A university group runs programming lessons in schools. It needs a small wheeled teaching robot that a child commands from a phone over Bluetooth. The robot drives about a table or a cardboard maze, measures the distance to a wall ahead, compares the light on its left and right, and answers with lamps and sound.

The group will assemble the robots itself and repair them between lessons with hand tools. Children should be able to see the working parts, and older pupils should find room for small circuits of their own. It is a cheap product and cost matters a great deal. Use is indoors, dry and supervised.

Two things are already in hand. The group's interpreter runs on an Uno R3 controller board, 68.6 × 53.3 mm. Its balance chargers take two-cell 7.4 V lithium packs with an XT60 main plug and a three-way, 2.5 mm JST XH balance plug. Packs are charged off the robot.

| Need | Target or limit |
|---|---|
| Volume | 50 a year |
| Size over everything, wires included | at most 170 long, 130 wide, 165 mm high |
| Mass, ready to run | at most 550 g |
| Speed on the level | at least 0.15 m/s |
| Turning | right round in a maze lane 300 mm wide |
| Ramp | 10° |
| Running time per charge | 1.5 h at a mean 3.5 W |
| Wall sensing | walls 150 mm high, from 50 mm to 2 m ahead |
| Pack change | by hand, without tools |
| Electrical safety | fused; the drive supply cannot be plugged in reversed |

# The design

**What the maze and the ramp ask of the drive**

The 300 mm lane decides the steering. A car layout with a 103.5 mm wheelbase and 30° of lock turns its rear axle on a circle of 2 × 103.5 / tan 30° = 359 mm, which is too wide. Two separately driven wheels turn the robot about the middle of their axle.

I size the drive at the 550 g limit:

- Ramp: 0.55 × 9.81 × sin 10° = 0.94 N. On a 33.5 mm wheel radius, shared by two, that is 16 mN m each.
- Turning on the spot: the front support skids sideways. With half the weight on it and friction of 0.3, it drags with 0.81 N at 103.5 mm from the axle. Over a 106.6 mm track this asks 26 mN m of each wheel.

**Choices that shape the robot**

| Choice | Taken | Alternative, and why it loses |
|---|---|---|
| Drive | two continuous-rotation servos | gearmotors need a separate driver and their own brackets |
| Front support | ball on a fixed pin | a swivel castor needs a swivel bearing and swings round at each reversal |
| Layout | pack and boards in storeys | in one row, even with the controller turned crosswise, controller, two 40 mm boards and a 30 mm pack take 163 of the 170 mm, which leaves 7 mm for every gap and plug |
| Body | folded sheet with flat decks | a moulded shell needs a tool that 50 a year cannot repay |

**Wheels and servos**

Each standard servo gives 0.31 N m at stall. I count on 0.1 N m in steady running, an estimate, against the 42 mN m of ramp and turn together. It runs at 50 rpm on 6 V, so about 49 rpm on the 5.9 V supply. A 67 mm wheel then gives π × 0.067 × 49 / 60 = 0.17 m/s. A 50 mm wheel would give 0.13 m/s and miss the target.

The servo's own round horn carries the spline, so the wheel needs only a plain bore and four screws. The tyre is a stock rubber band of 50 mm bore, stretched onto a 62.5 mm bed between two lips. At an estimated tension of 7.7 N and friction of 0.4 it holds 2π × 7.7 × 0.4 × 0.031 = 0.6 N m, about twice the stall torque.

The output bushing of the servo carries the wheel. The tyre's middle lies 5.1 mm outside the bushing's end, so 2.7 N per wheel bends the shaft with 14 N mm. In a turn the wheels also hold the ball's 0.81 N of side drag at the floor; if one wheel takes it all, that adds 0.81 × 33.5 = 27 N mm. The 41 N mm together put under 3 MPa on the 5.4 mm root of the nylon spline. With the shear at stall it bears about 18 MPa, under half the 40 MPa or so at which moist nylon yields.

**A battery bay that opens sideways**

The chassis top lies 49 mm above the floor. Four 25.4 mm standoffs carry the lower deck and leave a bay between. A 52 × 30 × 17 mm pack lies there on a 2 mm non-slip pad, with 6.4 mm free above it, or 4.4 mm under the head of one column screw. Its rear edge is 7 mm ahead of the tyres, so it slides out to the robot's right. A hook-and-loop strap passes through two slots and closes under the chassis.

The lower deck is 4.8 mm thick so that the boards' screws can be tapped into it and end inside. At full thickness the longest stops 0.4 mm short of the underside, and no point faces the pouch cells. Cast sheet can be thinner by more than that, so each deck must be gauged before tapping, and any that the screws would pass through rejected.

**Boards, face and ears**

The controller and the 60 × 40 mm radio board fill the lower deck one behind the other. The drive shield plugs onto the controller. Columns 31.75 mm high carry a short upper deck that ends 6.5 mm ahead of the shield, so the shield's plugs are reached from above.

The rangefinder stands on the upper deck with its axis 129 mm above the floor, below the top of a 150 mm wall. Each light sensor sits on an ear turned 35° outward, because two sensors side by side on the face would see nearly the same light. The ears lean over the front deck screws. They therefore click in, and come out when their springs are pinched.

**Materials and processes at 50 a year**

| Piece | Material | Process |
|---|---|---|
| Chassis | aluminium 5052-H32, 1.52 mm | laser, fold, drill near the bends |
| Standoffs | aluminium 6061-T6 | turned, tapped |
| Wheels | acetal | milled from one side |
| Ball | HDPE | turned, drilled |
| Decks, ears | clear acrylic, 4.8 and 3.2 mm | laser, drilled; ear sockets milled |
| Battery pad | self-adhesive foam | laser |
| Radio, face, sensor boards and shield | FR4 | etched, drilled, soldered |

Clear acrylic keeps the electronics in view. Spare pads on the boards and a five-way terminal serve pupils' circuits. Servos, tyres, hexagon columns, controller, radio, rangefinder, pack and connectors are bought.

**From the pack to the servos**

Both servos stalled draw 3 A at 5.9 V, or 17.7 W. At the 6.6 V cut-off and 90 % converter efficiency that is 3.0 A from the pack, plus 0.15 A for the electronics. A 4 A blade fuse lies above this. Behind it come a keyed, latched inlet, a reverse-polarity guard, a switch, the cut-off and the converter; these last four belong on the shield and are not drawn.

The servo leads rise through a grommet in the chassis top. The left one runs round the outside of the deck, the right one through the deck's cable slot. The supply wires lie in a loop beside the pack, so both halves of the XT60 can be drawn out and held. Two ties at the fuse holder take the pull.

**Assembly and service**

1. Fit grommet, standoffs, servos, wheels, ball and pad to the chassis.
2. Build up the lower deck with fuse holder, radio board, controller and rear columns. Set two studs in the front standoffs, lower the deck over them and screw it down at the rear.
3. Add the front columns, shield, radio and plugs.
4. Build up the upper deck with its face board, fasten it with four screws, click the ears in and plug in their leads.
5. Slide in the pack, close the strap and join the XT60.

Slots in the tail flange let a screwdriver reach the servos' neutral trimmers. Modules are changed with screwdrivers, a 1/16 in hex key, spanners, pliers and cutters; the rangefinder is soldered to the face board and is changed together with it.

**Check against the brief**

| Target | Verdict |
|---|---|
| 50 a year | met: no piece needs a hard tool |
| Size | met: about 150 × 116 × 149 mm, over the ear leads, of 170 × 130 × 165 mm |
| Mass | about 460 g estimated; to be weighed |
| Speed | met: 0.17 m/s unloaded; falling to 0.15 m/s leaves 39 mN m a wheel, more than even the ramp asks |
| Turning | room met: the ball's front sweeps a 232 mm circle; tyre grip to be tested |
| 10° ramp | torque met; tyre grip to be tested |
| 1.5 h at 3.5 W | 5.3 Wh of the pack's 7.4 Wh; mean draw to be tested |
| Wall sensing | module rated 20 mm to 4 m; to be tested in the maze |
| Pack change | met: strap and plug open by hand |
| Chargers | met: two-cell pack with XT60 and three-way XH plugs |
| Lamps and sound | drawn: two white LEDs, a piezo sounder |
| Phone link | open: the radio is classic Bluetooth serial, which iPhone apps cannot use. The group must say which phones it has; iPhones need a Bluetooth Low Energy module |
| Electrical safety | missed: the pack's own leads have no fuse. The blade fuse covers all that lies behind it, and keyed plugs prevent reversal; the reverse-polarity guard behind them is to be tested |
| Cost | not costed; to be priced at 50 a year before release |

Weak spots, open wherever a change or a test is named; the model still lacks the fuses at the pack's cells:

- The servos have no encoders, so distance and straightness depend on timing and trim.
- The ball scrubs in every turn.
- The leads between pack and fuse are unprotected, and the pack has no protection circuit of its own. A short there can start a fire, so before a robot goes to a school the pack must come with fuses at its cells, in the red main lead and in each balance wire. Their ratings have to be worked out: the main one above the 4 A blade fuse, so that the blade fuse blows first, the others above the chargers' balancing current, and all able to break the pack's short-circuit current. The pack will cost more.
- The controller's input is rated from 7 V, but the cut-off acts at 6.6 V and a diode in the feed takes more. The shield needs a small step-up converter that holds this feed above 7 V; it is not in the model yet. The 5 V supply must be tested near empty, and the shield's converter and cut-off with both servos stalled.
- An inward push on an ear hangs on one small acrylic barb. That push, and a fall from a table, need tests. The robot does not sense a table's edge and could drop on a child, so it runs on a table only inside a rim of 45 mm square wooden battens. They stand higher than the 33.5 mm wheel radius, so a wheel meets an upright face and cannot climb it. They are cut to the table, butted at the corners and held down by a clamp near each end; battens and clamps add to the cost.

design.py (build123d, millimetres) builds the pieces and their assembly, and ends with product, the parts list, where each made piece names the folder of its shop programs. Its other words: bodies: what moves as one, the first standing still; joins: how the copies of a body hold; joints: a tree, each at 0 in the pose drawn; rolls: how it runs on the floor; cables: drawn only; order: each copy with the way it comes from, and how far; show: about six seconds of the product at work; along: threaded on before the wire is fixed; in_place: wound, tied or threaded where it sits; yearly: how many are made in a year; spec: the ratings, loads, sizes and flows of such a product; drives: what moves each axis. Part 1 of 2:

FILE: design.py
"""A small wheeled teaching robot: two servo wheels and a ball under a folded chassis, two clear decks, a rangefinder face and two light-sensing ears."""
from itertools import accumulate
from math import cos, dist, hypot, radians, sin, tan

from build123d import *

# x runs across, y from the nose to the tail, z up from the floor. The robot's left is +x.
LEFT, RIGHT = 1, -1
SIDES = (LEFT, RIGHT)
BASE = (Align.CENTER, Align.CENTER, Align.MIN)
HUNG = (Align.CENTER, Align.CENTER, Align.MAX)

# Fasteners: 4-40 UNC on the chassis and columns, M2 and M2.5 on the boards
UNC_D, UNC_PITCH, UNC_HOLE, UNC_HEAD_D, UNC_HEAD_H = 2.84, 0.635, 3.2, 5.5, 2
UNC_LONG, UNC_SHORT, UNC_COLUMN, UNC_STUD, STUD_IN_POST = 9.5, 6.35, 31.75, 38.1, 7
UNC_NUT_AF, UNC_NUT_H, BUTTON_D, BUTTON_H, BUTTON_KEY = 6.35, 3.6, 5.4, 1.5, 1.59
M2, M25, M2_HOLE = 2, 2.5, 2.2
PITCHES = {M2: 0.4, M25: 0.45}
LOW_SPACER, TALL_SPACER, LEAD_IN = 2, 3, 0.3

# Wheels and ball
# The tyre is a stock rubber band, 50 bore x 8 x 2.5, drawn as it sits between the rim's lips. Stretched 23 %, it pulls with 7.7 N
# and, at a friction of 0.4, holds 0.6 N m
AXLE_Y, TYRE_D, TYRE_T, TYRE_W, TYRE_EDGE, TYRE_BITE = 98.5, 67, 2.25, 7.2, 0.5, 0.1
AXLE_Z = TYRE_D / 2
WHEEL_W, LIP_W, LIP_H, RIM_T, WEB_T, HUB_D, HUB_H, WHEEL_EDGE = 9, 0.8, 1, 2, 2.5, 20, 4.2, 0.3
RIM_D = TYRE_D - 2 * TYRE_T
LIP_D = RIM_D + 2 * LIP_H
SPOKES, SPOKE_W, WINDOW_R0, WINDOW_R1, WINDOW_CORNER = 8, 3, 12, 20, 2
TICKS, TICK_R, TICK_L, TICK_W = 32, 24.5, 5, 2
SPLINE_TEETH, SPLINE_D, SPLINE_ROOT_D, SPLINE_L, SPLINE_PLAY = 25, 5.9, 5.4, 4.5, 0.04  # standard 25-tooth servo spline
# The servo's round horn lies on the wheel's hub; its boss centres the wheel and four screws drive it
HORN_T, HORN_BOSS_D, HORN_SOCKET_L, HORN_FLOOR, HORN_PLAY = 2.4, 9, 3.5, 1.5, 0.1
HORN_HOLES, HORN_HOLE_R, HORN_HOLE_D = 8, 7.3, 2.3
HORN_SCREW_L, HORN_HEAD_D = 8, 7.5
WHEEL_SCREWS, WHEEL_SCREW_D, WHEEL_SCREW_L, WHEEL_PILOT_D = 4, 2.2, 6.5, 1.7
BALL_D, BALL_W, BALL_BORE, BALL_Y = 25.4, 24.6, 2, -5
BALL_Z = BALL_D / 2
PIN_D, PIN_HOLE, PIN_EYE_D, PIN_LEG, PIN_SPREAD = 1.5, 1.8, 3.6, 5, 20  # ASME B18.8.1 split pin, 1/16 in; its legs are spread and snipped

# Standard-size servo, measured from its output axis and the top of its lugs
SERVO_L, SERVO_W, SERVO_BELOW, SERVO_ABOVE, SERVO_OFFSET = 40.5, 20, 29.1, 7, 10
SERVO_LUGS_L, SERVO_LUG_T, SERVO_HOLES, SERVO_SHAFT_D, SPLINE_TOP = 55, 2.5, (48, 10), 6, 13.5
SERVO_BOOT_L, SERVO_BOOT_Z = 4, -26
SERVO_Y = AXLE_Y - SERVO_OFFSET

# Chassis
CHASSIS_W, CHASSIS_L, CHASSIS_TOP, SHEET = 82, 127, 49, 1.52
BEND_R = SHEET
FOLD = BEND_R + SHEET
WALL_TOP, WALL_X = CHASSIS_TOP - FOLD, CHASSIS_W / 2 - SHEET
WHEEL_X = WALL_X + SPLINE_TOP - HUB_H
SLOT_W, CORNER_R, SMALL_R = 3, 2, 0.8
SIDE_FRONT, SIDE_FRONT_Z, SIDE_KNEE, SIDE_BOTTOM = 6, 31, 47, 18.5
SIDE_SLOT, SIDE_SLOT_STEP, SIDE_SLOT_L = (21, 38.5), (12, -6.2), 22
SERVO_WINDOW, RIB_NOTCH = (41, 20.4), (52, 2.6)  # for a standard-size servo
SIDE_HOLE_Y = 122
FLANGE_HALF, NOSE_SHOULDER_Z, NOSE_FOOT_HALF = 34.3, 44, 20.5
NOSE_SLOTS = ((17.2, 38.7, 18.5), (19, 32.2, 10))  # x, z, length
ARCH_R, RELIEF_Z, RELIEF_W, RELIEF_X = 13.3, 20.4, 1.6, 17
LUG_X, LUG_R = 14.5, 3.2
NOSE_BOTTOM, LUG_TOP = BALL_Z - LUG_R, RELIEF_Z - RELIEF_W / 2
TAIL_BOTTOM, TAIL_RELIEF, TAIL_SLOT_Z = 28, (1.6, 4.5), AXLE_Z  # the outer slots lead a driver to the servos' trimmers
BIG_HOLE, BIG_HOLE_D = (33, 10.5), 7
TOP_SLOT_X, TOP_SLOT_YS, TOP_SLOT_L = 31.5, (44, 69.5, 95), 16
MIDDLE_SLOT_YS, MIDDLE_SLOT_L = (11.5, 63.5), 10
CROSS_SLOT_Y, CROSS_SLOT_STEP, CROSS_SLOT_L = 118.5, 21, 14
SPARE_HOLES = ((28.5, 31), (-28.5, 31), (28.5, 108), (-28.5, 108), (0, 112))
GROMMET_Y, GROMMET_HOLE, GROMMET_D, GROMMET_BORE, GROMMET_LIP = 78, 13, 17, 9.5, 2

# Standoffs, columns and decks
POST_X, POST_FRONT, POST_REAR, POST_D, POST_L, POST_THREAD = 35, 18, 113, 6.35, 25.4, 9.5
POST_CORE, POST_EDGE = 2.25, 0.3
POSTS = [(s * POST_X, y) for y in (POST_FRONT, POST_REAR) for s in SIDES]
HEX_AF, HEX_LONG, HEX_SHORT = 4.76, 12.7, 6.35  # 3/16 in hexagon; the three of a column lock each other on one steel thread
REAR_COLUMN = (33.5, 42)
COLUMNS = POSTS[:2] + [(s * REAR_COLUMN[0], REAR_COLUMN[1]) for s in SIDES]
DECK_W, DECK_R, LOWER_T, UPPER_T = 80, 3, 4.8, 3.2  # 3/16 and 1/8 in acrylic
LOWER_FRONT, LOWER_REAR, UPPER_FRONT = 4.5, 127, 6.5
UPPER_REAR = 52
LOWER_Z = CHASSIS_TOP + POST_L
LOWER_TOP = LOWER_Z + LOWER_T
UPPER_Z = LOWER_TOP + 2 * HEX_LONG + HEX_SHORT
UPPER_TOP = UPPER_Z + UPPER_T
CABLE_SLOT, CABLE_SLOT_SIZE = (31, 98.5), (19, 8.4)  # the supply lead's JST VH plug passes through it

# Ears: turned outward, nodding forward and tilted in their own plane
EAR_AT, EAR_TURN, EAR_NOD, EAR_TILT = (35.8, 23, 131.2), 35, 9, 14
EAR_SIZE, EAR_T, TONGUE_W, TONGUE_L, EAR_WINDOW = 26, UPPER_T, 6, 13, 7
# The neck fits a socket that is milled through the deck at the ear's own slant, and the heel stands on a ledge in it
NECK_W, HEEL_W, LEDGE_DEPTH, EAR_PLAY, EAR_RELIEF_R, EAR_LUG = 9.5, 2, 0.2, 0.1, 0.8, (17, 10)
# The tongue is a U-spring whose barb clicks under the deck. Its fixed leg widens toward the neck, takes a push on the ear
# and is the free leg's stop. Pinched, the spring lets the ear out
SPRING_W, FIXED_LEG_W, SPRING_GAP, BARB, BARB_L, BARB_SLOPE, BARB_PRELOAD = 1.4, 2.6, 1, 0.6, 2.5, 30, 0.2
EAR_SPIN = {LEFT: 0, RIGHT: 90}
SENSOR_SIZE, SENSOR_TAB_R, SENSOR_NOTCH_R, PHOTOCELL_AT = 20, 2.7, 2, (5.8, 4.8)

# Boards. A row of pins is (x, y, count, pitch, angle) on its board.
PCB_T, PCB_R, GRID, PIN_HOLE_D = 1.6, 1, 2.54, 1
LEAD_D, LEAD_OUT = 0.8, 0.8
PERF_SIZE, PERF_Y, PERF_HOLES, PERF_GRID = (60, 40), 27.5, (55, 35), (20, 14)
RADIO_BOARD_Z, FACE_BOARD_Z = LOWER_TOP + LOW_SPACER, UPPER_TOP + TALL_SPACER
RADIO_ROWS = {"radio": (4.5 * GRID, 0, 6, GRID, 90), "sounder": (17.9, 0, 2, 5, 90),
              "link": (6 * GRID, 4.5 * GRID, 4, GRID, 0), "supply": (-8 * GRID, 5.5 * GRID, 2, GRID, 0)}
RADIO_CHIPS = {"C1": (2.5 * GRID, -GRID), "R1": (2.5 * GRID, GRID)}
FACE_ROWS = {"ranger": (0, -4.5 * GRID, 4, GRID, 0), "link": (2 * GRID, 5.5 * GRID, 8, GRID, 0),
             "left lamp": (6 * GRID, -3.5 * GRID, 2, GRID, 0), "right lamp": (-6 * GRID, -3.5 * GRID, 2, GRID, 0),
             "left ear": (10, 0, 4, 2, 180), "right ear": (-7, 0, 4, 2, 180)}
LAMPS = ("left lamp", "right lamp")
FACE_CHIPS = {"C1": (0, -2.5 * GRID), "R1": (3.5 * GRID, -2.5 * GRID), "R2": (-3.5 * GRID, -2.5 * GRID)}
SENSOR_ROWS = {"lead": (0, -4, 4, 2, 0), "photocell": (-PHOTOCELL_AT[0], PHOTOCELL_AT[1], 2, 3, 0)}
# The controller has the Arduino Uno R3 outline, holes and headers; its USB socket looks to the tail
UNO_W, UNO_L, UNO_Y, UNO_HEADER_H, UNO_HOLE_D = 53.3, 68.6, 92, 8.5, 3.2
UNO_Z = LOWER_TOP + TALL_SPACER
UNO_HOLES = ((-24.13, 20.32), (-19.05, -31.75), (8.89, -31.75), (24.13, 19.05))
UNO_SCREWS = UNO_HOLES[:3]
UNO_ROWS = {"power": (-24.13, -2.54, 8, GRID, -90), "analog": (-24.13, -22.86, 6, GRID, -90),
            "low": (24.13, -20.32, 8, GRID, 90), "high": (24.13, 4.06, 10, GRID, 90)}
STRIP_H, STRIP_PIN = 2.5, 6
# The drive shield shares the controller's x and y
SHIELD_FRONT, SHIELD_REAR = -33.5, 20.5
SHIELD_Z = UNO_Z + PCB_T + UNO_HEADER_H + STRIP_H
SHIELD_ROWS = {"spare": (-12.25, -29.5, 5, 3.5, 0), "battery": (18.5, -19, 2, 3.96, 90), "face": (1, -19.5, 8, GRID, 0),
               "radio": (18.5, -6, 4, GRID, 90), "radio supply": (-17, -19.5, 2, GRID, 0),
               "left servo": (12, 12, 3, GRID, 90), "right servo": (18.5, 12, 3, GRID, 90)}
SHIELD_DRILLS = {"spare": 1.3, "battery": 1.7}  # for the pins of a 3.5 mm screw terminal and of a JST VH header
SHIELD_FIELD, SHIELD_FIELD_GRID = (10, -28), (8, 3)
SWITCH_ROW, SWITCH_HOLE_D = (-4, -12.5, 3, 4.7, 0), 1.6  # for an SS-12D10 slide switch

# Modules and connectors
RANGER_SIZE, RANGER_BACK, RANGER_LIFT, CAN_D, CAN_H, CAN_MOUTH, CAN_STEP = (45, 20), 3.2, 0.2, 16, 12, 13, 26
RANGER_PIN_Y, RANGER_HOLE_INSET, CRYSTAL_Y = -8.2, 1.8, 7.3
# On the rangefinder's back: chips (x, y, angle), the transducers' solder joints, and resistors and capacitors
RANGER_CHIPS, CAN_PIN_STEP = ((17.8, 0, 0), (-0.5, 0.6, 0), (-19, 0, 90)), 10
RANGER_PASSIVES = {90: [*((x, 8.4) for x in (18.4, 16.6, 14.8, 12.4, 6.2, 4.4, 0, -5.4, -18.4)), *((x, 1.8) for x in (9.5, 7.6, 5.8)), *((x, -8) for x in (18.4, 16.6, 14.8, 9.6)), (-7.2, 0.3), (9.8, -3.5)],
                   0: [*((6.8, y) for y in (6, 4.2, -1.4, -3.6, -5.6)), (20.4, 5.5), (17.2, 5.5), (20.4, -5.6), (-6, 5.4), (-10.8, 8.6), (-10.8, 1.4), (-10.8, -0.8), (-1.3, -5.5), (-5, -5.5), (-18, -6.6)]}
LAMP_D, LAMP_H, LAMP_STAND, LAMP_FLAG = 5, 8.6, 17.5, (1.4, 1, 2)
RADIO_SIZE, RADIO_END, RADIO_SOCKET_H = (44, 16.5), 1.7, 7
RADIO_MODULE, RADIO_CAN_X, RADIO_PADS, RADIO_PAD_STEP = (25.8, 13.4, 0.8), -26.5, 12, 1.2
SOUNDER_D, SOUNDER_H = 9.6, 9
SOCKET_W, SOCKET_H, SOCKET_WALL, SOCKET_FLOOR, PLUG_TOP = 5, 6, 0.7, 1.5, 8
CONNECTORS = {"Servo": (3, GRID), "Link": (4, GRID), "Feed": (2, GRID), "Face": (8, GRID), "Ear": (4, 2)}  # ways, pitch
PLUG_GRIP = 0.04
TERMINAL_W, TERMINAL_H, TERMINAL_WIRE_Z, TERMINAL_PIN_D = 7, 8.5, 3, 1
# JST VH, two ways: a wall on the header keys the plug and takes its latch
VH_SIZE, VH_OFFSET, VH_BASE, VH_TOP, VH_PIN_D, VH_PIN_TOP, VH_WALL, VH_BARB = (7.9, 6.8), 1.4, 3.2, 16.5, 1.4, 10.9, (4, 1.3, 9.4), 0.4

# Battery and its plugs
PAD_SIZE, PAD_Y, PAD_T = (76, 25), 34, 2  # under the pack it reaches back to the strap
BATTERY_SIZE, BATTERY_AT = (52, 30, 17), (-11, 43)  # two 803048 cells
BATTERY_Z, BATTERY_FRONT, BATTERY_REAR = CHASSIS_TOP + PAD_T, BATTERY_AT[1] - BATTERY_SIZE[1] / 2, BATTERY_AT[1] + BATTERY_SIZE[1] / 2
BATTERY_EDGE = 2
# A strap draws the pack onto its non-slip pad and closes under the chassis, where a finger peels its tab
STRAP_X, STRAP_W, STRAP_T, STRAP_LAP, STRAP_TAB, STRAP_SLOT = 8.5, 10, 1.2, 24, 10, (11, 3)
STRAP_SLOTS = [(STRAP_X, BATTERY_FRONT - STRAP_SLOT[1] / 2), (STRAP_X, BATTERY_REAR + STRAP_SLOT[1] / 2)]
GUARD_AT, GUARD_D, GUARD_RIBS, GUARD_STEP = (-26.5, BATTERY_FRONT - 2.5, 58.5), 8, 14, 1.5
XT_AT, XT_TURN, XT_RISE, XT_ROLL = (19.3, 18, 57.3), -36, 16, 10
XT_W, XT_T, XT_GRIP, XT_NOSE, XT_SHELL, XT_PITCH, XT_CUP, SLEEVE_L = 15.6, 8.2, 8, 7.5, 16, 7.2, 4, 13  # XT60
XT_CONTACT_D, XT_PIN_D, SHORT_SLEEVE_L = 4.2, 3.5, 6
BALANCE_AT, BALANCE_L = (29, -6, 44.5), 8
WIRE_D, SUPPLY_D, BALANCE_D, RED_LEAD_D, BLACK_LEAD_D = 1.2, 2, 1.6, 4.5, 4
# The fuse holder hangs well behind the XT60, its neck in a window of the lower deck; two ties hold it and the black wire
HOLDER_AT, HOLDER_SIZE, HOLDER_NECK, HOLDER_PLAY, BOOT_D, BOOT_L = (31.5, 72), (20, 8, 9), (14, 7), 0.3, 5, 4
FUSE_SIZE, FUSE_SUNK, FUSE_BLADE, FUSE_PITCH = (10.9, 3.8, 8.8), 3, (2.8, 0.8, 7.5), 8.1  # ISO 8820-3 mini blade fuse
TIE_W, TIE_T, TIE_HEAD = 2.5, 1, (4.4, 4.4, 3.6)
BOOT_Z = LOWER_Z - HOLDER_SIZE[2] + BOOT_D / 2
RETURN_Z = BOOT_Z - (BOOT_D + SUPPLY_D) / 2
TIES = [(HOLDER_AT[0], HOLDER_AT[1] + s * (HOLDER_SIZE[0] + BOOT_L) / 2) for s in SIDES]


def row_points(x, y, count, pitch, angle):
    steps = [(k - (count - 1) / 2) * pitch for k in range(count)]
    return [(x + s * cos(radians(angle)), y + s * sin(radians(angle))) for s in steps]


def grid_points(pitch_x, pitch_y, columns, rows, at=(0, 0)):
    return [(at[0] + (i - (columns - 1) / 2) * pitch_x, at[1] + (j - (rows - 1) / 2) * pitch_y) for i in range(columns) for j in range(rows)]


def pin_points(rows):
    return [p for row in rows.values() for p in row_points(*row)]


PERF_SCREWS = grid_points(*PERF_HOLES, 2, 2)
DECK_BOARD_HOLES = grid_points(*PERF_HOLES, 2, 2, (0, PERF_Y))
DECK_UNO_HOLES = [(x, y + UNO_Y) for x, y in UNO_SCREWS]
SERVO_SCREWS = grid_points(*SERVO_HOLES, 2, 2, (SERVO_OFFSET, 0))
BIG_HOLES = [(s * BIG_HOLE[0], BIG_HOLE[1]) for s in SIDES]


def free_grid(rows, chips):
    """The spare pads of a 60 x 40 board: its grid, less what parts and screw heads take."""
    taken = [(p, 2.3) for p in pin_points(rows)] + [(p, 3) for p in chips.values()] + [(p, 4) for p in PERF_SCREWS]
    return [p for p in grid_points(GRID, GRID, *PERF_GRID) if all(dist(p, q) > room for q, room in taken)]


def ear_frame(side):
    """On the back of an ear plate, z toward its front."""
    x, y, z = EAR_AT
    return Pos(side * x, y, z) * Rot(0, 0, side * EAR_TURN) * Rot(90 + EAR_NOD, 0, 0) * Rot(0, 0, -side * EAR_TILT)


def ear_level(u, w, z):
    """How far up an ear plate the height z lies, u outward and w forward of its middle."""
    nod, tilt = radians(EAR_NOD), radians(EAR_TILT)
    return ((z - EAR_AT[2] + w * sin(nod)) / cos(nod) + u * sin(tilt)) / cos(tilt)


def ear_spun(side, points):
    return [tuple((Rot(0, 0, EAR_SPIN[side]) * Pos(*p)).position)[:2] for p in points]


SENSOR_SCREWS = [(0, s * SENSOR_SIZE / 2) for s in SIDES]
EAR_EDGE = EAR_SIZE / 2
EAR_LEDGE = ear_level(EAR_EDGE - NECK_W - HEEL_W, 0, UPPER_TOP) - LEDGE_DEPTH
EAR_SOCKET_SIZE = (NECK_W + EAR_PLAY, EAR_T + EAR_PLAY)


def ear_socket_frame(side):
    """In the middle of an ear's neck, level with its heel: x outward, z up the ear."""
    return ear_frame(side) * Pos(side * (EAR_EDGE - NECK_W / 2), EAR_LEDGE, EAR_T / 2) * Rot(-90, 0, 90 - 90 * side)


# ---------------------------------------------------------------- chassis
def chassis_top_sketch():
    half, (relief_w, relief_l) = CHASSIS_W / 2 - FOLD, TAIL_RELIEF
    with BuildSketch() as top:
        with BuildLine():
            front = Line((0, FOLD), (FLANGE_HALF, FOLD))
            notch = RadiusArc(front @ 1, (FLANGE_HALF + SIDE_FRONT - FOLD, SIDE_FRONT), SIDE_FRONT - FOLD)
            side = Polyline(notch @ 1, (half, SIDE_FRONT), (half, CHASSIS_L), (FLANGE_HALF + relief_w, CHASSIS_L), (FLANGE_HALF + relief_w, CHASSIS_L - relief_l))
            relief = TangentArc(side @ 1, (FLANGE_HALF, CHASSIS_L - relief_l), tangent=(0, -1))
            Polyline(relief @ 1, (FLANGE_HALF, CHASSIS_L - FOLD), (0, CHASSIS_L - FOLD), (0, FOLD))
        make_face()
        mirror(about=Plane.YZ)
        with Locations([(s * TOP_SLOT_X, y) for s in SIDES for y in TOP_SLOT_YS]):
            SlotOverall(TOP_SLOT_L, SLOT_W, rotation=90, mode=Mode.SUBTRACT)
        with Locations([(0, y) for y in MIDDLE_SLOT_YS]):
            SlotOverall(MIDDLE_SLOT_L, SLOT_W, rotation=90, mode=Mode.SUBTRACT)
        with Locations(grid_points(CROSS_SLOT_STEP, 0, 3, 1, (0, CROSS_SLOT_Y))):
            SlotOverall(CROSS_SLOT_L, SLOT_W, mode=Mode.SUBTRACT)
        with Locations(*SPARE_HOLES):
            Circle(UNC_HOLE / 2, mode=Mode.SUBTRACT)
        with Locations((0, GROMMET_Y)):
            Circle(GROMMET_HOLE / 2, mode=Mode.SUBTRACT)
        with Locations(STRAP_SLOTS):
            RectangleRounded(*STRAP_SLOT, LEAD_IN, mode=Mode.SUBTRACT)
    return top.sketch


def chassis_side_sketch():
    """Drawn in y and z."""
    with BuildSketch() as side:
        Polygon((SIDE_FRONT, WALL_TOP), (SIDE_FRONT, SIDE_FRONT_Z), (SIDE_KNEE, SIDE_BOTTOM), (CHASSIS_L, SIDE_BOTTOM), (CHASSIS_L, WALL_TOP), align=None)
        fillet(side.vertices().filter_by_position(Axis.Y, 0, SIDE_FRONT_Z), CORNER_R)
        with Locations([(SIDE_SLOT[0] + k * SIDE_SLOT_STEP[0], SIDE_SLOT[1] + k * SIDE_SLOT_STEP[1]) for k in range(3)]):
            SlotOverall(SIDE_SLOT_L, SLOT_W, mode=Mode.SUBTRACT)
        with Locations((SERVO_Y, AXLE_Z)):
            RectangleRounded(*SERVO_WINDOW, SMALL_R, mode=Mode.SUBTRACT)
            SlotOverall(*RIB_NOTCH, mode=Mode.SUBTRACT)
        with Locations(grid_points(*SERVO_HOLES, 2, 2, (SERVO_Y, AXLE_Z)) + grid_points(0, SERVO_HOLES[1], 1, 2, (SIDE_HOLE_Y, AXLE_Z))):
            Circle(UNC_HOLE / 2, mode=Mode.SUBTRACT)
    return side.sketch


def chassis_nose_sketch():
    """Drawn in x and z, without the lugs."""
    with BuildSketch() as nose:
        Polygon((0, WALL_TOP), (0, NOSE_BOTTOM), (NOSE_FOOT_HALF, NOSE_BOTTOM), (FLANGE_HALF, NOSE_SHOULDER_Z), (FLANGE_HALF, WALL_TOP), align=None)
        fillet([v for v in nose.vertices() if v.X > 0 and v.Y <= NOSE_SHOULDER_Z], CORNER_R)
        for x, z, length in NOSE_SLOTS:
            with Locations((x, z)):
                SlotOverall(length, SLOT_W, mode=Mode.SUBTRACT)
        mirror(about=Plane.YZ)
        with Locations((0, RELIEF_Z)):
            Circle(ARCH_R, mode=Mode.SUBTRACT)
            SlotOverall(2 * RELIEF_X, RELIEF_W, mode=Mode.SUBTRACT)
            Rectangle(2 * (LUG_X + BEND_R), RELIEF_Z, align=(Align.CENTER, Align.MAX), mode=Mode.SUBTRACT)
    return nose.sketch


def chassis_lug_sketch():
    """Drawn in y and z."""
    with BuildSketch() as lug:
        with BuildLine():
            root = Polyline((BALL_Y, NOSE_BOTTOM), (-BEND_R, NOSE_BOTTOM), (-BEND_R, LUG_TOP))
            tip = CenterArc((BALL_Y, BALL_Z), LUG_R, 140, 130)
            Line(root @ 1, tip @ 0)
        make_face()
    return lug.sketch


def chassis_tail_sketch():
    """Drawn in x and z."""
    with BuildSketch() as tail:
        with Locations((0, WALL_TOP)):
            Rectangle(2 * FLANGE_HALF, WALL_TOP - TAIL_BOTTOM, align=(Align.CENTER, Align.MAX))
        fillet(tail.vertices().group_by(Axis.Y)[0], CORNER_R)
        with Locations(grid_points(CROSS_SLOT_STEP, 0, 3, 1, (0, TAIL_SLOT_Z))):
            SlotOverall(CROSS_SLOT_L, SLOT_W, mode=Mode.SUBTRACT)
    return tail.sketch


def bend_sketch(centre, quadrant):
    """The section of a right-angle bend."""
    with BuildSketch() as bend:
        with Locations(centre):
            Circle(FOLD)
            Circle(BEND_R, mode=Mode.SUBTRACT)
            Rectangle(2 * FOLD, 2 * FOLD, rotation=90 * quadrant, align=Align.MIN, mode=Mode.INTERSECT)
    return bend.sketch


def make_chassis():
    with BuildPart() as chassis:
        # side walls and ball lugs, with their bends
        extrude(Plane.YZ.offset(WALL_X) * chassis_side_sketch(), SHEET, dir=(1, 0, 0))
        extrude(Plane.XZ.offset(-SIDE_FRONT) * bend_sketch((CHASSIS_W / 2 - FOLD, WALL_TOP), 0), CHASSIS_L - SIDE_FRONT, dir=(0, 1, 0))
        extrude(Plane.YZ.offset(LUG_X) * chassis_lug_sketch(), SHEET, dir=(-1, 0, 0))
        extrude(Plane.XY.offset(NOSE_BOTTOM) * bend_sketch((LUG_X + BEND_R, -BEND_R), 1), LUG_TOP - NOSE_BOTTOM, dir=(0, 0, 1))
        mirror(about=Plane.YZ)
        # top, nose and tail
        extrude(Plane.XY.offset(CHASSIS_TOP) * chassis_top_sketch(), SHEET, dir=(0, 0, -1))
        extrude(Plane.YZ * bend_sketch((FOLD, WALL_TOP), 1), FLANGE_HALF, both=True)
        extrude(Plane.XZ * chassis_nose_sketch(), SHEET, dir=(0, 1, 0))
        extrude(Plane.YZ * bend_sketch((CHASSIS_L - FOLD, WALL_TOP), 0), FLANGE_HALF, both=True)
        extrude(Plane.XZ.offset(-CHASSIS_L) * chassis_tail_sketch(), SHEET, dir=(0, -1, 0))
        # holes close to the bends
        with Locations(Plane.XY.offset(CHASSIS_TOP)):
            with Locations(POSTS):
                Hole(UNC_HOLE / 2, SHEET)
            with Locations(BIG_HOLES):
                Hole(BIG_HOLE_D / 2, SHEET)
        with Locations((0, BALL_Y, BALL_Z)):
            Cylinder(PIN_HOLE / 2, 2 * LUG_X, rotation=(0, 90, 0), mode=Mode.SUBTRACT)
    return chassis.part


def make_standoff():
    with BuildPart() as post:
        Cylinder(POST_D / 2, POST_L, align=BASE)
        chamfer(post.edges().filter_by(GeomType.CIRCLE), POST_EDGE)
        Cylinder(POST_CORE / 2, POST_L, align=BASE, mode=Mode.SUBTRACT)
        with Locations(Pos(0, 0, POST_L), Rot(180, 0, 0)):
            Cylinder(UNC_D / 2, POST_THREAD, align=HUNG, mode=Mode.SUBTRACT)
            Cone(0, UNC_D / 2 + LEAD_IN, UNC_D / 2 + LEAD_IN, align=HUNG, mode=Mode.SUBTRACT)
    return post.part


def battery_pad_sketch():
    with BuildSketch() as pad:
        with Locations((0, PAD_Y)):
            Rectangle(*PAD_SIZE)
        with Locations((-PAD_SIZE[0] / 2, PAD_Y)):
            Rectangle(PAD_SIZE[0] / 2 + BATTERY_AT[0] + BATTERY_SIZE[0] / 2, BATTERY_REAR - PAD_Y, align=Align.MIN)
        fillet(pad.vertices(), SMALL_R)
        with Locations(STRAP_SLOTS[0]):
            RectangleRounded(*STRAP_SLOT, LEAD_IN, mode=Mode.SUBTRACT)
    return pad.sketch


def make_battery_pad():
    with BuildPart() as pad:
        extrude(battery_pad_sketch(), PAD_T, dir=(0, 0, 1))
    return pad.part


# ---------------------------------------------------------------- wheels and ball
def spline_points(play=0):
    radii = ((SPLINE_D + play) / 2, (SPLINE_ROOT_D + play) / 2)
    return [(radii[k % 2] * cos(radians(180 * k / SPLINE_TEETH)), radii[k % 2] * sin(radians(180 * k / SPLINE_TEETH))) for k in range(2 * SPLINE_TEETH)]


def wheel_window_sketch():
    """The window between two spokes, about +x."""
    with BuildSketch() as window:
        Circle(WINDOW_R1)
        Circle(WINDOW_R0, mode=Mode.SUBTRACT)
        half = radians(180 / SPOKES)
        apex = SPOKE_W / 2 / sin(half)
        Polygon((apex, 0), (apex + WINDOW_R1, -WINDOW_R1 * tan(half)), (apex + WINDOW_R1, WINDOW_R1 * tan(half)), align=None, mode=Mode.INTERSECT)
        fillet([v for v in window.vertices() if abs(v.Y) > 1], WINDOW_CORNER)
    return window.sketch


def make_wheel():
    with BuildPart() as wheel:
        Cylinder(LIP_D / 2, WHEEL_W, align=BASE)
        chamfer(wheel.edges().sort_by(Axis.Z)[-1], WHEEL_EDGE)
        # the tyre's bed, between two lips
        with BuildSketch(Plane.XY.offset(LIP_W)):
            Circle(LIP_D / 2)
            Circle(RIM_D / 2, mode=Mode.SUBTRACT)
        extrude(amount=WHEEL_W - 2 * LIP_W, mode=Mode.SUBTRACT)
        with Locations((0, 0, WEB_T)):
            Cylinder(RIM_D / 2 - RIM_T, WHEEL_W, align=BASE, mode=Mode.SUBTRACT)
        Cylinder(HUB_D / 2, HUB_H, align=BASE)
        window = wheel_window_sketch()
        with BuildSketch():
            with PolarLocations(0, SPOKES):
                add(window)
            with PolarLocations(TICK_R, TICKS):
                SlotOverall(TICK_L, TICK_W)
            with PolarLocations(HORN_HOLE_R, WHEEL_SCREWS):
                Circle(WHEEL_PILOT_D / 2)
        extrude(amount=WHEEL_W, mode=Mode.SUBTRACT)
        with Locations((0, 0, HUB_H)):
            CounterSinkHole((HORN_BOSS_D + HORN_PLAY) / 2, (HORN_BOSS_D + HORN_PLAY) / 2 + LEAD_IN, counter_sink_angle=90)
    return wheel.part


def make_ball():
    with BuildPart() as ball:
        Sphere(BALL_D / 2)
        Box(2 * BALL_D, 2 * BALL_D, BALL_W, mode=Mode.INTERSECT)
        Cylinder(BALL_BORE / 2, BALL_D, mode=Mode.SUBTRACT)
        with Locations(Pos(0, 0, BALL_W / 2), Pos(0, 0, -BALL_W / 2) * Rot(180, 0, 0)):
            Cone(0, BALL_BORE / 2 + LEAD_IN, BALL_BORE / 2 + LEAD_IN, align=HUNG, mode=Mode.SUBTRACT)
    return ball.part


# ---------------------------------------------------------------- decks and ears
def lower_deck_sketch():
    with BuildSketch() as deck:
        with Locations((0, LOWER_FRONT)):
            RectangleRounded(DECK_W, LOWER_REAR - LOWER_FRONT, DECK_R, align=(Align.CENTER, Align.MIN))
        with Locations(CABLE_SLOT):
            SlotOverall(*CABLE_SLOT_SIZE, rotation=90, mode=Mode.SUBTRACT)
        with Locations(HOLDER_AT):
            RectangleRounded(*(size + HOLDER_PLAY for size in HOLDER_NECK), SMALL_R, rotation=90, mode=Mode.SUBTRACT)
    return deck.sketch


def upper_deck_sketch():
    socket = ear_socket_frame(LEFT).position
    with BuildSketch() as deck:
        with Locations((0, UPPER_FRONT)):
            RectangleRounded(DECK_W, UPPER_REAR - UPPER_FRONT, DECK_R, align=(Align.CENTER, Align.MIN))
        Rectangle(DECK_W, 2 * UPPER_REAR, align=(Align.MAX, Align.MIN), mode=Mode.SUBTRACT)
        with Locations((socket.X, socket.Y)):
            RectangleRounded(*EAR_LUG, CORNER_R, rotation=EAR_TURN)
        mirror(about=Plane.YZ)
    return deck.sketch


def ear_sketch(side):
    tongue, neck, heel, tip = EAR_EDGE - TONGUE_W, EAR_EDGE - NECK_W, EAR_EDGE - NECK_W - HEEL_W, -EAR_EDGE - TONGUE_L
    leg, slope = EAR_EDGE - SPRING_W, tan(radians(BARB_SLOPE))
    neck_end, catch = ear_level(neck, 0, UPPER_Z), ear_level(EAR_EDGE, 0, UPPER_Z) + BARB_PRELOAD
    leg_top, barb_top = catch + LEAD_IN * slope, catch - BARB * slope
    outline = [(EAR_EDGE, EAR_EDGE), (-EAR_EDGE, EAR_EDGE), (-EAR_EDGE, -EAR_EDGE),
               (heel, -EAR_EDGE), (heel, EAR_LEDGE), (neck, EAR_LEDGE), (neck, neck_end), (tongue, neck_end), (tongue, tip), (EAR_EDGE, tip),
               (EAR_EDGE, barb_top - BARB_L), (EAR_EDGE + BARB, barb_top), (EAR_EDGE - LEAD_IN, leg_top), (leg, leg_top),
               (leg, tip + SPRING_W), (tongue + FIXED_LEG_W, tip + SPRING_W), (leg - SPRING_GAP, barb_top - SPRING_GAP),
               (leg - SPRING_GAP, leg_top + SPRING_GAP), (EAR_EDGE, leg_top + SPRING_GAP)]
    with BuildSketch() as ear:
        Polygon(*[(side * u, v) for u, v in outline[::side]], align=None)
        fillet([v for v in ear.vertices() if abs(abs(v.X) - abs(v.Y)) < 0.01 or v.Y < tip + SPRING_W + 0.1], SMALL_R)
        with Locations(ear_spun(side, [PHOTOCELL_AT])):
            RectangleRounded(EAR_WINDOW, EAR_WINDOW, SMALL_R, mode=Mode.SUBTRACT)
    return ear.sketch


TIE_HOLES = [(x + s * (BOOT_D / 2 + TIE_T), y) for x, y in TIES for s in SIDES]
LOWER_HOLES = {UNC_HOLE: POSTS + COLUMNS[2:] + TIE_HOLES}
LOWER_THREADS = {M2: DECK_BOARD_HOLES, M25: DECK_UNO_HOLES}  # the boards' screws end inside the deck, so that nothing sharp faces the battery
UPPER_HOLES = {UNC_HOLE: COLUMNS, M2_HOLE: DECK_BOARD_HOLES}
EAR_HOLES = {side: {M2_HOLE: ear_spun(side, SENSOR_SCREWS)} for side in SIDES}


def drilled_plate(outline, thickness, holes):
    with BuildPart() as plate:
        extrude(outline, thickness, dir=(0, 0, 1))
        with BuildSketch():
            for diameter, points in holes.items():
                with Locations(points):
                    Circle(diameter / 2)
        extrude(amount=thickness, mode=Mode.SUBTRACT)
    return plate.part


def make_lower_deck():
    return drilled_plate(lower_deck_sketch(), LOWER_T, LOWER_HOLES | LOWER_THREADS)


def make_upper_deck():
    length, width = EAR_SOCKET_SIZE
    with BuildPart() as deck:
        add(drilled_plate(upper_deck_sketch(), UPPER_T, UPPER_HOLES))
        for side in SIDES:
            socket = Plane(Pos(0, 0, -UPPER_Z) * ear_socket_frame(side))
            # the socket, with the cutter's reliefs beside its ends
            with BuildSketch(socket):
                Rectangle(length, width)
                with GridLocations(length - 2 * EAR_RELIEF_R, width, 2, 2):
                    Circle(EAR_RELIEF_R)
            extrude(amount=2 * UPPER_T, both=True, mode=Mode.SUBTRACT)
            # the ledge for the heel
            with BuildSketch(socket):
                RectangleRounded(length / 2 + HEEL_W + EAR_RELIEF_R, width, EAR_RELIEF_R, align=(Align.MAX, Align.CENTER))
            extrude(amount=UPPER_T, mode=Mode.SUBTRACT)
    return deck.part


def make_left_ear():
    return drilled_plate(ear_sketch(LEFT), EAR_T, EAR_HOLES[LEFT])


def make_right_ear():
    return drilled_plate(ear_sketch(RIGHT), EAR_T, EAR_HOLES[RIGHT])


# ---------------------------------------------------------------- circuit boards
def perf_sketch():
    with BuildSketch() as board:
        RectangleRounded(*PERF_SIZE, PCB_R)
    return board.sketch


def shield_sketch():
    with BuildSketch() as board:
        with Locations((0, SHIELD_FRONT)):
            RectangleRounded(UNO_W, SHIELD_REAR - SHIELD_FRONT, PCB_R, align=(Align.CENTER, Align.MIN))
    return board.sketch


def sensor_sketch():
    with BuildSketch() as board:
        Rectangle(SENSOR_SIZE, SENSOR_SIZE)
        with Locations(SENSOR_SCREWS):
            Circle(SENSOR_TAB_R)
        with GridLocations(SENSOR_SIZE, 0, 2, 1):
            Circle(SENSOR_NOTCH_R, mode=Mode.SUBTRACT)
        fillet([v for v in board.vertices() if abs(abs(v.Y) - SENSOR_SIZE / 2) < 0.01], PCB_R)
    return board.sketch


SHIELD_PADS = grid_points(GRID, GRID, *SHIELD_FIELD_GRID, SHIELD_FIELD)


def make_radio_board():
    return drilled_plate(perf_sketch(), PCB_T, {M2_HOLE: PERF_SCREWS, PIN_HOLE_D: pin_points(RADIO_ROWS) + free_grid(RADIO_ROWS, RADIO_CHIPS)})


def make_face_board():
    return drilled_plate(perf_sketch(), PCB_T, {M2_HOLE: PERF_SCREWS, PIN_HOLE_D: pin_points(FACE_ROWS) + free_grid(FACE_ROWS, FACE_CHIPS)})


def make_drive_shield():
    small = pin_points({name: row for name, row in SHIELD_ROWS.items() if name not in SHIELD_DRILLS}) + pin_points(UNO_ROWS) + SHIELD_PADS
    large = {drill: row_points(*SHIELD_ROWS[name]) for name, drill in SHIELD_DRILLS.items()}
    return drilled_plate(shield_sketch(), PCB_T, {PIN_HOLE_D: small, SWITCH_HOLE_D: row_points(*SWITCH_ROW), **large})


def make_sensor_board():
    return drilled_plate(sensor_sketch(), PCB_T, {M2_HOLE: SENSOR_SCREWS, PIN_HOLE_D: pin_points(SENSOR_ROWS)})


# ---------------------------------------------------------------- bought: servo
# Inside: a can motor on its driver board, four nylon spur stages of about 280 to 1 and a plain output bushing
def make_servo_case():
    with BuildPart() as case:
        with BuildSketch(Plane.XY.offset(-SERVO_BELOW)):
            with Locations((SERVO_OFFSET, 0)):
                RectangleRounded(SERVO_L, SERVO_W, 1.2)
        extrude(amount=SERVO_BELOW + SERVO_ABOVE)
        chamfer(case.faces().sort_by(Axis.Z)[-1].edges(), 0.6)
        # seams of the bottom, middle and top case
        with BuildSketch(Plane.XY.offset(-SERVO_BELOW + 5.5), Plane.XY.offset(-6)):
            with Locations((SERVO_OFFSET, 0)):
                Rectangle(SERVO_L + 1, SERVO_W + 1)
                RectangleRounded(SERVO_L - 0.5, SERVO_W - 0.5, 1, mode=Mode.SUBTRACT)
        extrude(amount=0.3, mode=Mode.SUBTRACT)
        # lugs with open-ended holes, and their ribs
        with BuildSketch():
            with Locations((SERVO_OFFSET, 0)):
                RectangleRounded(SERVO_LUGS_L, SERVO_W - 1.5, 1.5)
            with Locations(SERVO_SCREWS):
                Circle(2, mode=Mode.SUBTRACT)
            with Locations(grid_points(SERVO_LUGS_L, SERVO_HOLES[1], 2, 2, (SERVO_OFFSET, 0))):
                Rectangle(6, 2.4, mode=Mode.SUBTRACT)
        extrude(amount=-SERVO_LUG_T)
        with BuildSketch(Plane.XZ):
            with Locations((SERVO_OFFSET, 0)):
                Trapezoid(RIB_NOTCH[0] - 2, 1.8, 21, align=(Align.CENTER, Align.MIN))
        extrude(amount=0.75, both=True)
        # gear cover and the bushing of the output
        with BuildSketch(Plane.XY.offset(SERVO_ABOVE)):
            Circle(8.5)
            Rectangle(22, 12, align=(Align.MIN, Align.CENTER))
        extrude(amount=1)
        Cylinder(6, SERVO_ABOVE + 1.7, align=BASE)
        Cylinder(SERVO_SHAFT_D / 2 + 0.04, 2 * SERVO_ABOVE, align=BASE, mode=Mode.SUBTRACT)
        # cable boot, neutral trimmer, and the heads of the four case screws
        with Locations((SERVO_OFFSET - SERVO_L / 2, 0, SERVO_BOOT_Z)):
            Box(2 * SERVO_BOOT_L, 6, 3.4)
        with Locations((SERVO_OFFSET - SERVO_L / 2, 0, -15)):
            Cylinder(1.5, 4, rotation=(0, 90, 0), mode=Mode.SUBTRACT)
        with Locations([(x, y, -SERVO_BELOW) for x, y in grid_points(SERVO_L - 5, SERVO_W - 5, 2, 2, (SERVO_OFFSET, 0))]):
            Cylinder(1.9, 1.5, align=BASE, mode=Mode.SUBTRACT)
            Cylinder(1.6, 1.5, align=BASE)
            Box(2, 0.4, 1.2, mode=Mode.SUBTRACT)
            Box(0.4, 2, 1.2, mode=Mode.SUBTRACT)
    return case.part


def make_servo_output():
    with BuildPart() as output:
        Cylinder(SERVO_SHAFT_D / 2, SPLINE_TOP - SPLINE_L, align=BASE)
        with BuildSketch(Plane.XY.offset(SPLINE_TOP)):
            Polygon(*spline_points(), align=None)
        extrude(amount=-SPLINE_L)
        with Locations((0, 0, SPLINE_TOP)):
            Hole(M25 / 2, HORN_SCREW_L)
    return output.part


def make_horn():
    """Its socket is blind: the floor, at z = 0, is screwed down on the end of the spline."""
    with BuildPart() as horn:
        Cylinder(HORN_BOSS_D / 2, HORN_SOCKET_L, align=HUNG)
        chamfer(horn.edges().sort_by(Axis.Z)[0], LEAD_IN)
        Cylinder(HUB_D / 2, HORN_T, align=BASE)
        fillet(horn.edges().sort_by(Axis.Z)[-1], LEAD_IN)
        with BuildSketch():
            Polygon(*spline_points(SPLINE_PLAY), align=None)
        extrude(amount=-HORN_SOCKET_L, mode=Mode.SUBTRACT)
        with Locations((0, 0, -HORN_SOCKET_L)):
            Cone(SPLINE_D / 2 + LEAD_IN, 0, SPLINE_D / 2 + LEAD_IN, align=BASE, mode=Mode.SUBTRACT)
        with Locations((0, 0, HORN_T)):
            CounterBoreHole(M25 / 2 + 0.1, HORN_HEAD_D / 2 + 0.15, HORN_T - HORN_FLOOR)
            with PolarLocations(HORN_HOLE_R, HORN_HOLES):
                Hole(HORN_HOLE_D / 2)
    return horn.part


def make_tyre():
    with BuildPart() as tyre:
        Cylinder(TYRE_D / 2, TYRE_W)
        fillet(tyre.edges().filter_by(GeomType.CIRCLE), TYRE_EDGE)
        Hole(RIM_D / 2 - TYRE_BITE)
    return tyre.part


# ---------------------------------------------------------------- bought: fasteners
def make_pan_screw(d, length, head_d, head_h):
    with BuildPart() as screw:
        Cylinder(head_d / 2, head_h, align=BASE)
        fillet(screw.edges().sort_by(Axis.Z)[-1], 0.55 * head_h)
        Cylinder(d / 2, length, align=HUNG)
        with Locations((0, 0, head_h)):
            Box(d, 0.2 * d, head_h, mode=Mode.SUBTRACT)
            Box(0.2 * d, d, head_h, mode=Mode.SUBTRACT)
    return screw.part


def make_button_screw():
    with BuildPart() as screw:
        Cylinder(BUTTON_D / 2, BUTTON_H, align=BASE)
        fillet(screw.edges().sort_by(Axis.Z)[-1], 0.8 * BUTTON_H)
        Cylinder(UNC_D / 2, UNC_SHORT, align=HUNG)
        with BuildSketch(Plane.XY.offset(BUTTON_H)):
            RegularPolygon(BUTTON_KEY / 2, 6, major_radius=False)
        extrude(amount=-0.9 * BUTTON_H, mode=Mode.SUBTRACT)
    return screw.part


def make_hexagon(across_flats, height, bore):
    """A nut, or a hexagon standoff that is tapped through."""
    with BuildPart() as hexagon:
        with BuildSketch():
            RegularPolygon(across_flats / 2, 6, major_radius=False)
        extrude(amount=height)
        with BuildSketch(Plane.XZ) as turned:
            Rectangle(0.6 * across_flats, height, align=Align.MIN)
            chamfer(turned.vertices().group_by(Axis.X)[-1], 0.09 * across_flats)
        revolve(axis=Axis.Z, mode=Mode.INTERSECT)
        Hole(bore / 2)
    return hexagon.part


def make_stud():
    with BuildPart() as stud:
        Cylinder(UNC_D / 2, UNC_STUD, align=BASE)
        chamfer(stud.edges().filter_by(GeomType.CIRCLE), 0.3)
    return stud.part


def make_spacer(screw_d, length):
    """Self-retaining: ribs in its bore grip the screw's thread, which still turns."""
    with BuildPart() as spacer:
        Cylinder(screw_d, length, align=BASE)
        Hole((screw_d - PLUG_GRIP) / 2)
    return spacer.part


def make_split_pin():
    """Along x, the eye at +x and the legs spread at -x."""
    reach = LUG_X + 0.4
    with BuildPart() as pin:
        Cylinder(PIN_D / 2, 2 * reach + 0.6, rotation=(0, 90, 0))
        with Locations((reach + PIN_EYE_D / 2 - 0.2, 0, 0)):
            Torus(PIN_EYE_D / 2 - 0.45, 0.45)
        for side in SIDES:
            with BuildSketch(Plane((-reach, 0, 0), x_dir=(0, 0, 1), z_dir=(-cos(radians(PIN_SPREAD)), side * sin(radians(PIN_SPREAD)), 0))):
                with Locations((0, side * 0.35)):
                    Ellipse(0.6, 0.35)
            extrude(amount=PIN_LEG)
    return pin.part


def make_grommet():
    with BuildPart() as grommet:
        Cylinder(GROMMET_D / 2, SHEET + 2 * GROMMET_LIP)
        fillet(grommet.edges().filter_by(GeomType.CIRCLE), 0.8 * GROMMET_LIP)
        Cylinder(GROMMET_D, SHEET, mode=Mode.SUBTRACT)
        Cylinder(GROMMET_HOLE / 2, SHEET)
        Cylinder(GROMMET_BORE / 2, GROMMET_D, mode=Mode.SUBTRACT)
    return grommet.part


# ---------------------------------------------------------------- bought: parts on the boards, standing on z = 0 with their leads below
LEAD_L = PCB_T + LEAD_OUT


def make_block(length, width, height, corner=0.2):
    with BuildPart() as block:
        with BuildSketch():
            RectangleRounded(length, width, corner)
        extrude(amount=height)
    return block.part


def make_socket(ways, pitch):
    """A shrouded socket with a keyway in its -y wall."""
    length = ways * pitch + 2 * SOCKET_WALL + 1
    with BuildPart() as socket:
        Box(length, SOCKET_W, SOCKET_H, align=BASE)
        with Locations((0, 0, SOCKET_FLOOR)):
            Box(length - 2 * SOCKET_WALL, SOCKET_W - 2 * SOCKET_WALL, SOCKET_H, align=BASE, mode=Mode.SUBTRACT)
        with Locations((0, -SOCKET_W / 2, SOCKET_FLOOR)):
            Box(pitch, SOCKET_W, SOCKET_H, align=BASE, mode=Mode.SUBTRACT)
        with GridLocations(pitch, 0, ways, 1):
            Cylinder(LEAD_D / 2, LEAD_L, align=HUNG)
    return socket.part


def make_plug(ways, pitch):
    """Drawn as it sits in its socket."""
    length = ways * pitch + 1
    with BuildPart() as plug:
        with Locations((0, 0, SOCKET_FLOOR)):
            Box(length + PLUG_GRIP, SOCKET_W - 2 * SOCKET_WALL + PLUG_GRIP, PLUG_TOP - SOCKET_FLOOR, align=BASE)
        chamfer(plug.edges().group_by(Axis.Z)[0], 0.3)
        with Locations((0, -SOCKET_W / 4, SOCKET_FLOOR + 0.5)):
            Box(pitch - 0.2, SOCKET_W / 2, PLUG_TOP - SOCKET_FLOOR - 0.5, align=BASE)
        with Locations((0, 0, PLUG_TOP)):
            Box(length + 1, SOCKET_W - 1, 1, align=HUNG)
            with GridLocations(pitch, 0, ways, 1):
                Box(1.4, 1.6, 1, align=HUNG, mode=Mode.SUBTRACT)
    return plug.part


def make_terminal(ways, pitch):
    """A screw terminal; its wires enter from -y."""
    with BuildPart() as terminal:
        Box(ways * pitch, TERMINAL_W, TERMINAL_H, align=BASE)
        chamfer(terminal.edges().group_by(Axis.Z)[-1].filter_by(Axis.X), 1.2)
        with GridLocations(pitch, 0, ways, 1):
            Cylinder(TERMINAL_PIN_D / 2, LEAD_L, align=HUNG)
            with Locations((0, -TERMINAL_W / 2, TERMINAL_WIRE_Z)):
                Box(2.4, 5, 2.8, mode=Mode.SUBTRACT)
            with Locations((0, 0, TERMINAL_H)):
                Cylinder(1.4, 1.2, align=HUNG, mode=Mode.SUBTRACT)
                Box(2.4, 0.5, 1.8, align=HUNG, mode=Mode.SUBTRACT)
    return terminal.part


VH_FRONT = VH_OFFSET - VH_SIZE[1] / 2


def make_inlet_socket():
    """Its keying wall, with the ramp for the latch, stands at -y."""
    width, thickness, height = VH_WALL
    face = VH_FRONT - thickness
    with BuildPart() as socket:
        with Locations((0, VH_OFFSET)):
            Box(*VH_SIZE, VH_BASE, align=BASE)
        with BuildSketch(Plane.YZ):
            Polygon((VH_FRONT, 0), (VH_FRONT, height), (face, height), (face - VH_BARB, height - 2), (face, height - 2), (face, 0), align=None)
        extrude(amount=width / 2, both=True)
        with Locations((0, 0, VH_PIN_TOP)), GridLocations(SHIELD_ROWS["battery"][3], 0, 2, 1):
            Cylinder(VH_PIN_D / 2, VH_PIN_TOP + LEAD_L, align=HUNG)
    return socket.part


def make_inlet_plug():
    """Drawn as it sits on its socket; the latch rocks on a web when its upper end is pressed."""
    width, thickness, height = VH_WALL
    face, latch = VH_FRONT - thickness, VH_FRONT - thickness - VH_BARB
    with BuildPart() as plug:
        with Locations((0, VH_OFFSET, VH_BASE)):
            Box(*VH_SIZE, VH_TOP - VH_BASE, align=BASE)
        chamfer(plug.edges().group_by(Axis.Z)[0], LEAD_IN)
        with BuildSketch(Plane.YZ):
            Polygon((VH_FRONT, VH_TOP - 3), (latch, VH_TOP - 3), (latch, VH_TOP), (latch - 0.9, VH_TOP), (latch - 0.9, height - 3.5), (latch, height - 3.5),
                    (face, height - 2), (latch, height - 2), (latch, VH_TOP - 4), (VH_FRONT, VH_TOP - 4), align=None)
        extrude(amount=width / 2, both=True)
        with Locations((0, 0, VH_TOP)), GridLocations(SHIELD_ROWS["battery"][3], 0, 2, 1):
            Hole((VH_PIN_D - PLUG_GRIP) / 2)
            Box(3, 3.6, 3, align=HUNG, mode=Mode.SUBTRACT)
    return plug.part


def make_female_header(ways, height, leads=True):
    with BuildPart() as header:
        Box(ways * GRID, GRID, height, align=BASE)
        with GridLocations(GRID, 0, ways, 1):
            with Locations((0, 0, height)):
                Cylinder((LEAD_D - PLUG_GRIP) / 2, STRIP_PIN + 0.3, align=HUNG, mode=Mode.SUBTRACT)
            if leads:
                Cylinder(LEAD_D / 2, LEAD_L, align=HUNG)
    return header.part


def make_pin_strip(ways):
    """Hangs under a board whose underside is z = 0."""
    with BuildPart() as strip:
        Box(ways * GRID, GRID, STRIP_H, align=HUNG)
        with Locations((0, 0, LEAD_L)), GridLocations(GRID, 0, ways, 1):
            Cylinder(LEAD_D / 2, LEAD_L + STRIP_H + STRIP_PIN, align=HUNG)
    return strip.part


def make_sounder():
    with BuildPart() as sounder:
        Cylinder(SOUNDER_D / 2, SOUNDER_H, align=BASE)
        fillet(sounder.edges().sort_by(Axis.Z)[-1], 0.6)
        with Locations((0, 0, SOUNDER_H)):
            Hole(1, 2)
        with GridLocations(RADIO_ROWS["sounder"][3], 0, 2, 1):
            Cylinder(LEAD_D / 2, LEAD_L, align=HUNG)
    return sounder.part


def make_lamp_leg():
    """It widens to the flag round which the lamp is cast."""
    with BuildPart() as leg:
        add(make_pin(LAMP_STAND + LAMP_H / 2, LEAD_L))
        with Locations((0, 0, LAMP_STAND + LAMP_H / 2)):
            Box(*LAMP_FLAG, align=HUNG)
    return leg.part

def make_lamp():
    """A 5 mm LED, cast over its two legs and as high as they hold it uncut."""
    with BuildPart() as lamp:
        with Locations((0, 0, LAMP_STAND)):
            Cylinder(LAMP_D / 2, LAMP_H, align=BASE)
            fillet(lamp.edges().sort_by(Axis.Z)[-1], LAMP_D / 2 - 0.1)
            Cylinder(LAMP_D / 2 + 0.4, 1, align=BASE)
        with GridLocations(GRID, 0, 2, 1):
            add(make_lamp_leg(), mode=Mode.SUBTRACT)
    return lamp.part


def make_pin(above, below):
    with BuildPart() as pin:
        with Locations((0, 0, above)):
            Cylinder(LEAD_D / 2, above + below, align=HUNG)
    return pin.part


def make_pin_holder(ways, width, height):
    with BuildPart() as holder:
        Box(ways * GRID, width, height, align=HUNG)
        with GridLocations(GRID, 0, ways, 1):
            Hole((LEAD_D - PLUG_GRIP) / 2)
    return holder.part


def make_photocell():
    stand = LOW_SPACER + 1
    with BuildPart() as cell:
        with BuildSketch(Plane.XY.offset(stand)):
            Circle(2.6)
            Rectangle(4.3, 6, mode=Mode.INTERSECT)
        extrude(amount=2)
        with Locations((0, 0, stand)), GridLocations(SENSOR_ROWS["photocell"][3], 0, 2, 1):
            Cylinder(LEAD_D / 2, stand + LEAD_L, align=HUNG)
    return cell.part


# ---------------------------------------------------------------- bought: rangefinder, drawn on the front of its board
def make_ranger_board():
    with BuildPart() as board:
        Box(*RANGER_SIZE, PCB_T, align=HUNG)
        with GridLocations(*(size - 2 * RANGER_HOLE_INSET for size in RANGER_SIZE), 2, 2):
            Hole(0.9)
        with Locations((0, RANGER_PIN_Y)), GridLocations(GRID, 0, 4, 1):
            Hole(PIN_HOLE_D / 2)
    return board.part


def make_ranger_pin():
    """A right-angle pin with its solder joint: back through the rangefinder's board, then down through the face board."""
    back, down = PCB_T + RANGER_BACK, RANGER_SIZE[1] / 2 + RANGER_PIN_Y + RANGER_LIFT + LEAD_L
    with BuildPart() as pin:
        with BuildLine(Plane.YZ):
            FilletPolyline((0, 0), (0, -back), (-down, -back), radius=LEAD_D)
        with BuildSketch():
            Circle(LEAD_D / 2)
        sweep()
        Cone(LEAD_D, LEAD_D / 3, 1, align=BASE)
    return pin.part


def make_transducer_can():
    with BuildPart() as can:
        Cylinder(CAN_D / 2, CAN_H, align=BASE)
        fillet(can.edges().sort_by(Axis.Z)[-1], 0.7)
        Cylinder(CAN_D / 2 + 0.3, 0.8, align=BASE)
        with Locations((0, 0, 2)):
            Cylinder(CAN_MOUTH / 2, CAN_H, align=BASE, mode=Mode.SUBTRACT)
    return can.part


def make_transducer_mesh():
    top = CAN_H - 2.6
    with BuildPart() as mesh:
        Cylinder(CAN_MOUTH / 2, top, align=BASE)
        with Locations((0, 0, top - 0.2)):
            Cylinder(CAN_MOUTH / 2 - 0.3, top - 0.6, align=HUNG, mode=Mode.SUBTRACT)
        with BuildSketch(Plane.XY.offset(top)):
            with Locations([p for p in grid_points(1, 1, 11, 11) if hypot(*p) < CAN_MOUTH / 2 - 0.9]):
                Rectangle(0.75, 0.75)
        extrude(amount=-0.3, mode=Mode.SUBTRACT)
        Cylinder(1.5, 1, align=BASE, mode=Mode.SUBTRACT)
    return mesh.part


def make_transducer_element():
    """Post, piezo disc and cone."""
    with BuildPart() as element:
        with BuildSketch(Plane.XZ):
            Polygon((0, 0), (1.5, 0), (1.5, 3.5), (4.3, 3.5), (4.3, 4.1), (0.8, 4.1), (3.7, 6.3), (3.4, 6.3), (0, 4.4), align=None)
        revolve(axis=Axis.Z)
    return element.part


def make_ranger_chip():
    """An SO-14 with its legs."""
    with BuildPart() as chip:
        add(make_block(8.7, 3.9, 1.5))
        with GridLocations(GRID / 2, 0, 7, 1):
            Box(0.45, 4.8, 0.9, align=BASE)
            Box(0.45, 6, 0.25, align=BASE)
    return chip.part


def make_solder_joint():
    with BuildPart() as joint:
        Cone(1.3, 0.4, 1.1, align=BASE)
    return joint.part


def make_crystal():
    with BuildPart() as crystal:
        with BuildSketch():
            SlotOverall(10.2, 3.8)
        extrude(amount=3.5)
        fillet(crystal.edges().group_by(Axis.Z)[-1], 0.5)
        with BuildSketch():
            SlotOverall(11.4, 4.8)
        extrude(amount=0.5)
    return crystal.part


# ---------------------------------------------------------------- bought: radio and controller
def make_radio_carrier():
    """Its row of pins lies on the y axis."""
    with BuildPart() as carrier:
        with Locations((RADIO_END, 0)):
            Box(*RADIO_SIZE, PCB_T, align=(Align.MAX, Align.CENTER, Align.MIN))
        with GridLocations(0, GRID, 1, 6):
            Hole(PIN_HOLE_D / 2)
    return carrier.part


def make_radio_pads():
    with BuildPart() as pads:
        Box(RADIO_PADS * RADIO_PAD_STEP, 0.1, 0.1, align=(Align.CENTER, Align.MAX, Align.MIN))
        with GridLocations(RADIO_PAD_STEP, 0, RADIO_PADS, 1):
            Box(RADIO_PAD_STEP / 2, 0.9, RADIO_MODULE[2], align=(Align.CENTER, Align.MAX, Align.MIN))
        chamfer(pads.edges().group_by(Axis.Y)[0].group_by(Axis.Z)[-1], 0.6)
    return pads.part


def make_controller():
    half_w, half_l = UNO_W / 2, UNO_L / 2
    with BuildPart() as board:
        with BuildSketch():
            Polygon((-half_w, half_l), (-half_w, 2.5 - half_l), (-24.1, 2.5 - half_l), (-21.6, -half_l), (11.4, -half_l), (13.9, 2.5 - half_l),
                    (25.1, 2.5 - half_l), (half_w, 4 - half_l), (half_w, half_l), align=None)
            with Locations(*UNO_HOLES):
                Circle(UNO_HOLE_D / 2, mode=Mode.SUBTRACT)
        extrude(amount=PCB_T)
    return board.part


def make_usb_socket():
    with BuildPart() as socket:
        Box(12, 16, 10.8, align=BASE)
        with Locations((0, 8, 5.6)):
            Box(8.5, 17, 7.8, mode=Mode.SUBTRACT)
            Box(5.5, 16, 3.2, align=(Align.CENTER, Align.MAX, Align.CENTER))
    return socket.part


def make_power_jack():
    with BuildPart() as jack:
        Box(9, 13.5, 10.8, align=BASE)
        with Locations((0, 6.75, 6.3)):
            Cylinder(3.15, 18, rotation=(90, 0, 0), mode=Mode.SUBTRACT)
            Cylinder(1, 10, rotation=(90, 0, 0), align=BASE)
    return jack.part


# ---------------------------------------------------------------- bought: battery and plugs
def make_battery():
    with BuildPart() as pack:
        Box(*BATTERY_SIZE, align=BASE)
        fillet(pack.edges(), BATTERY_EDGE)
    return pack.part
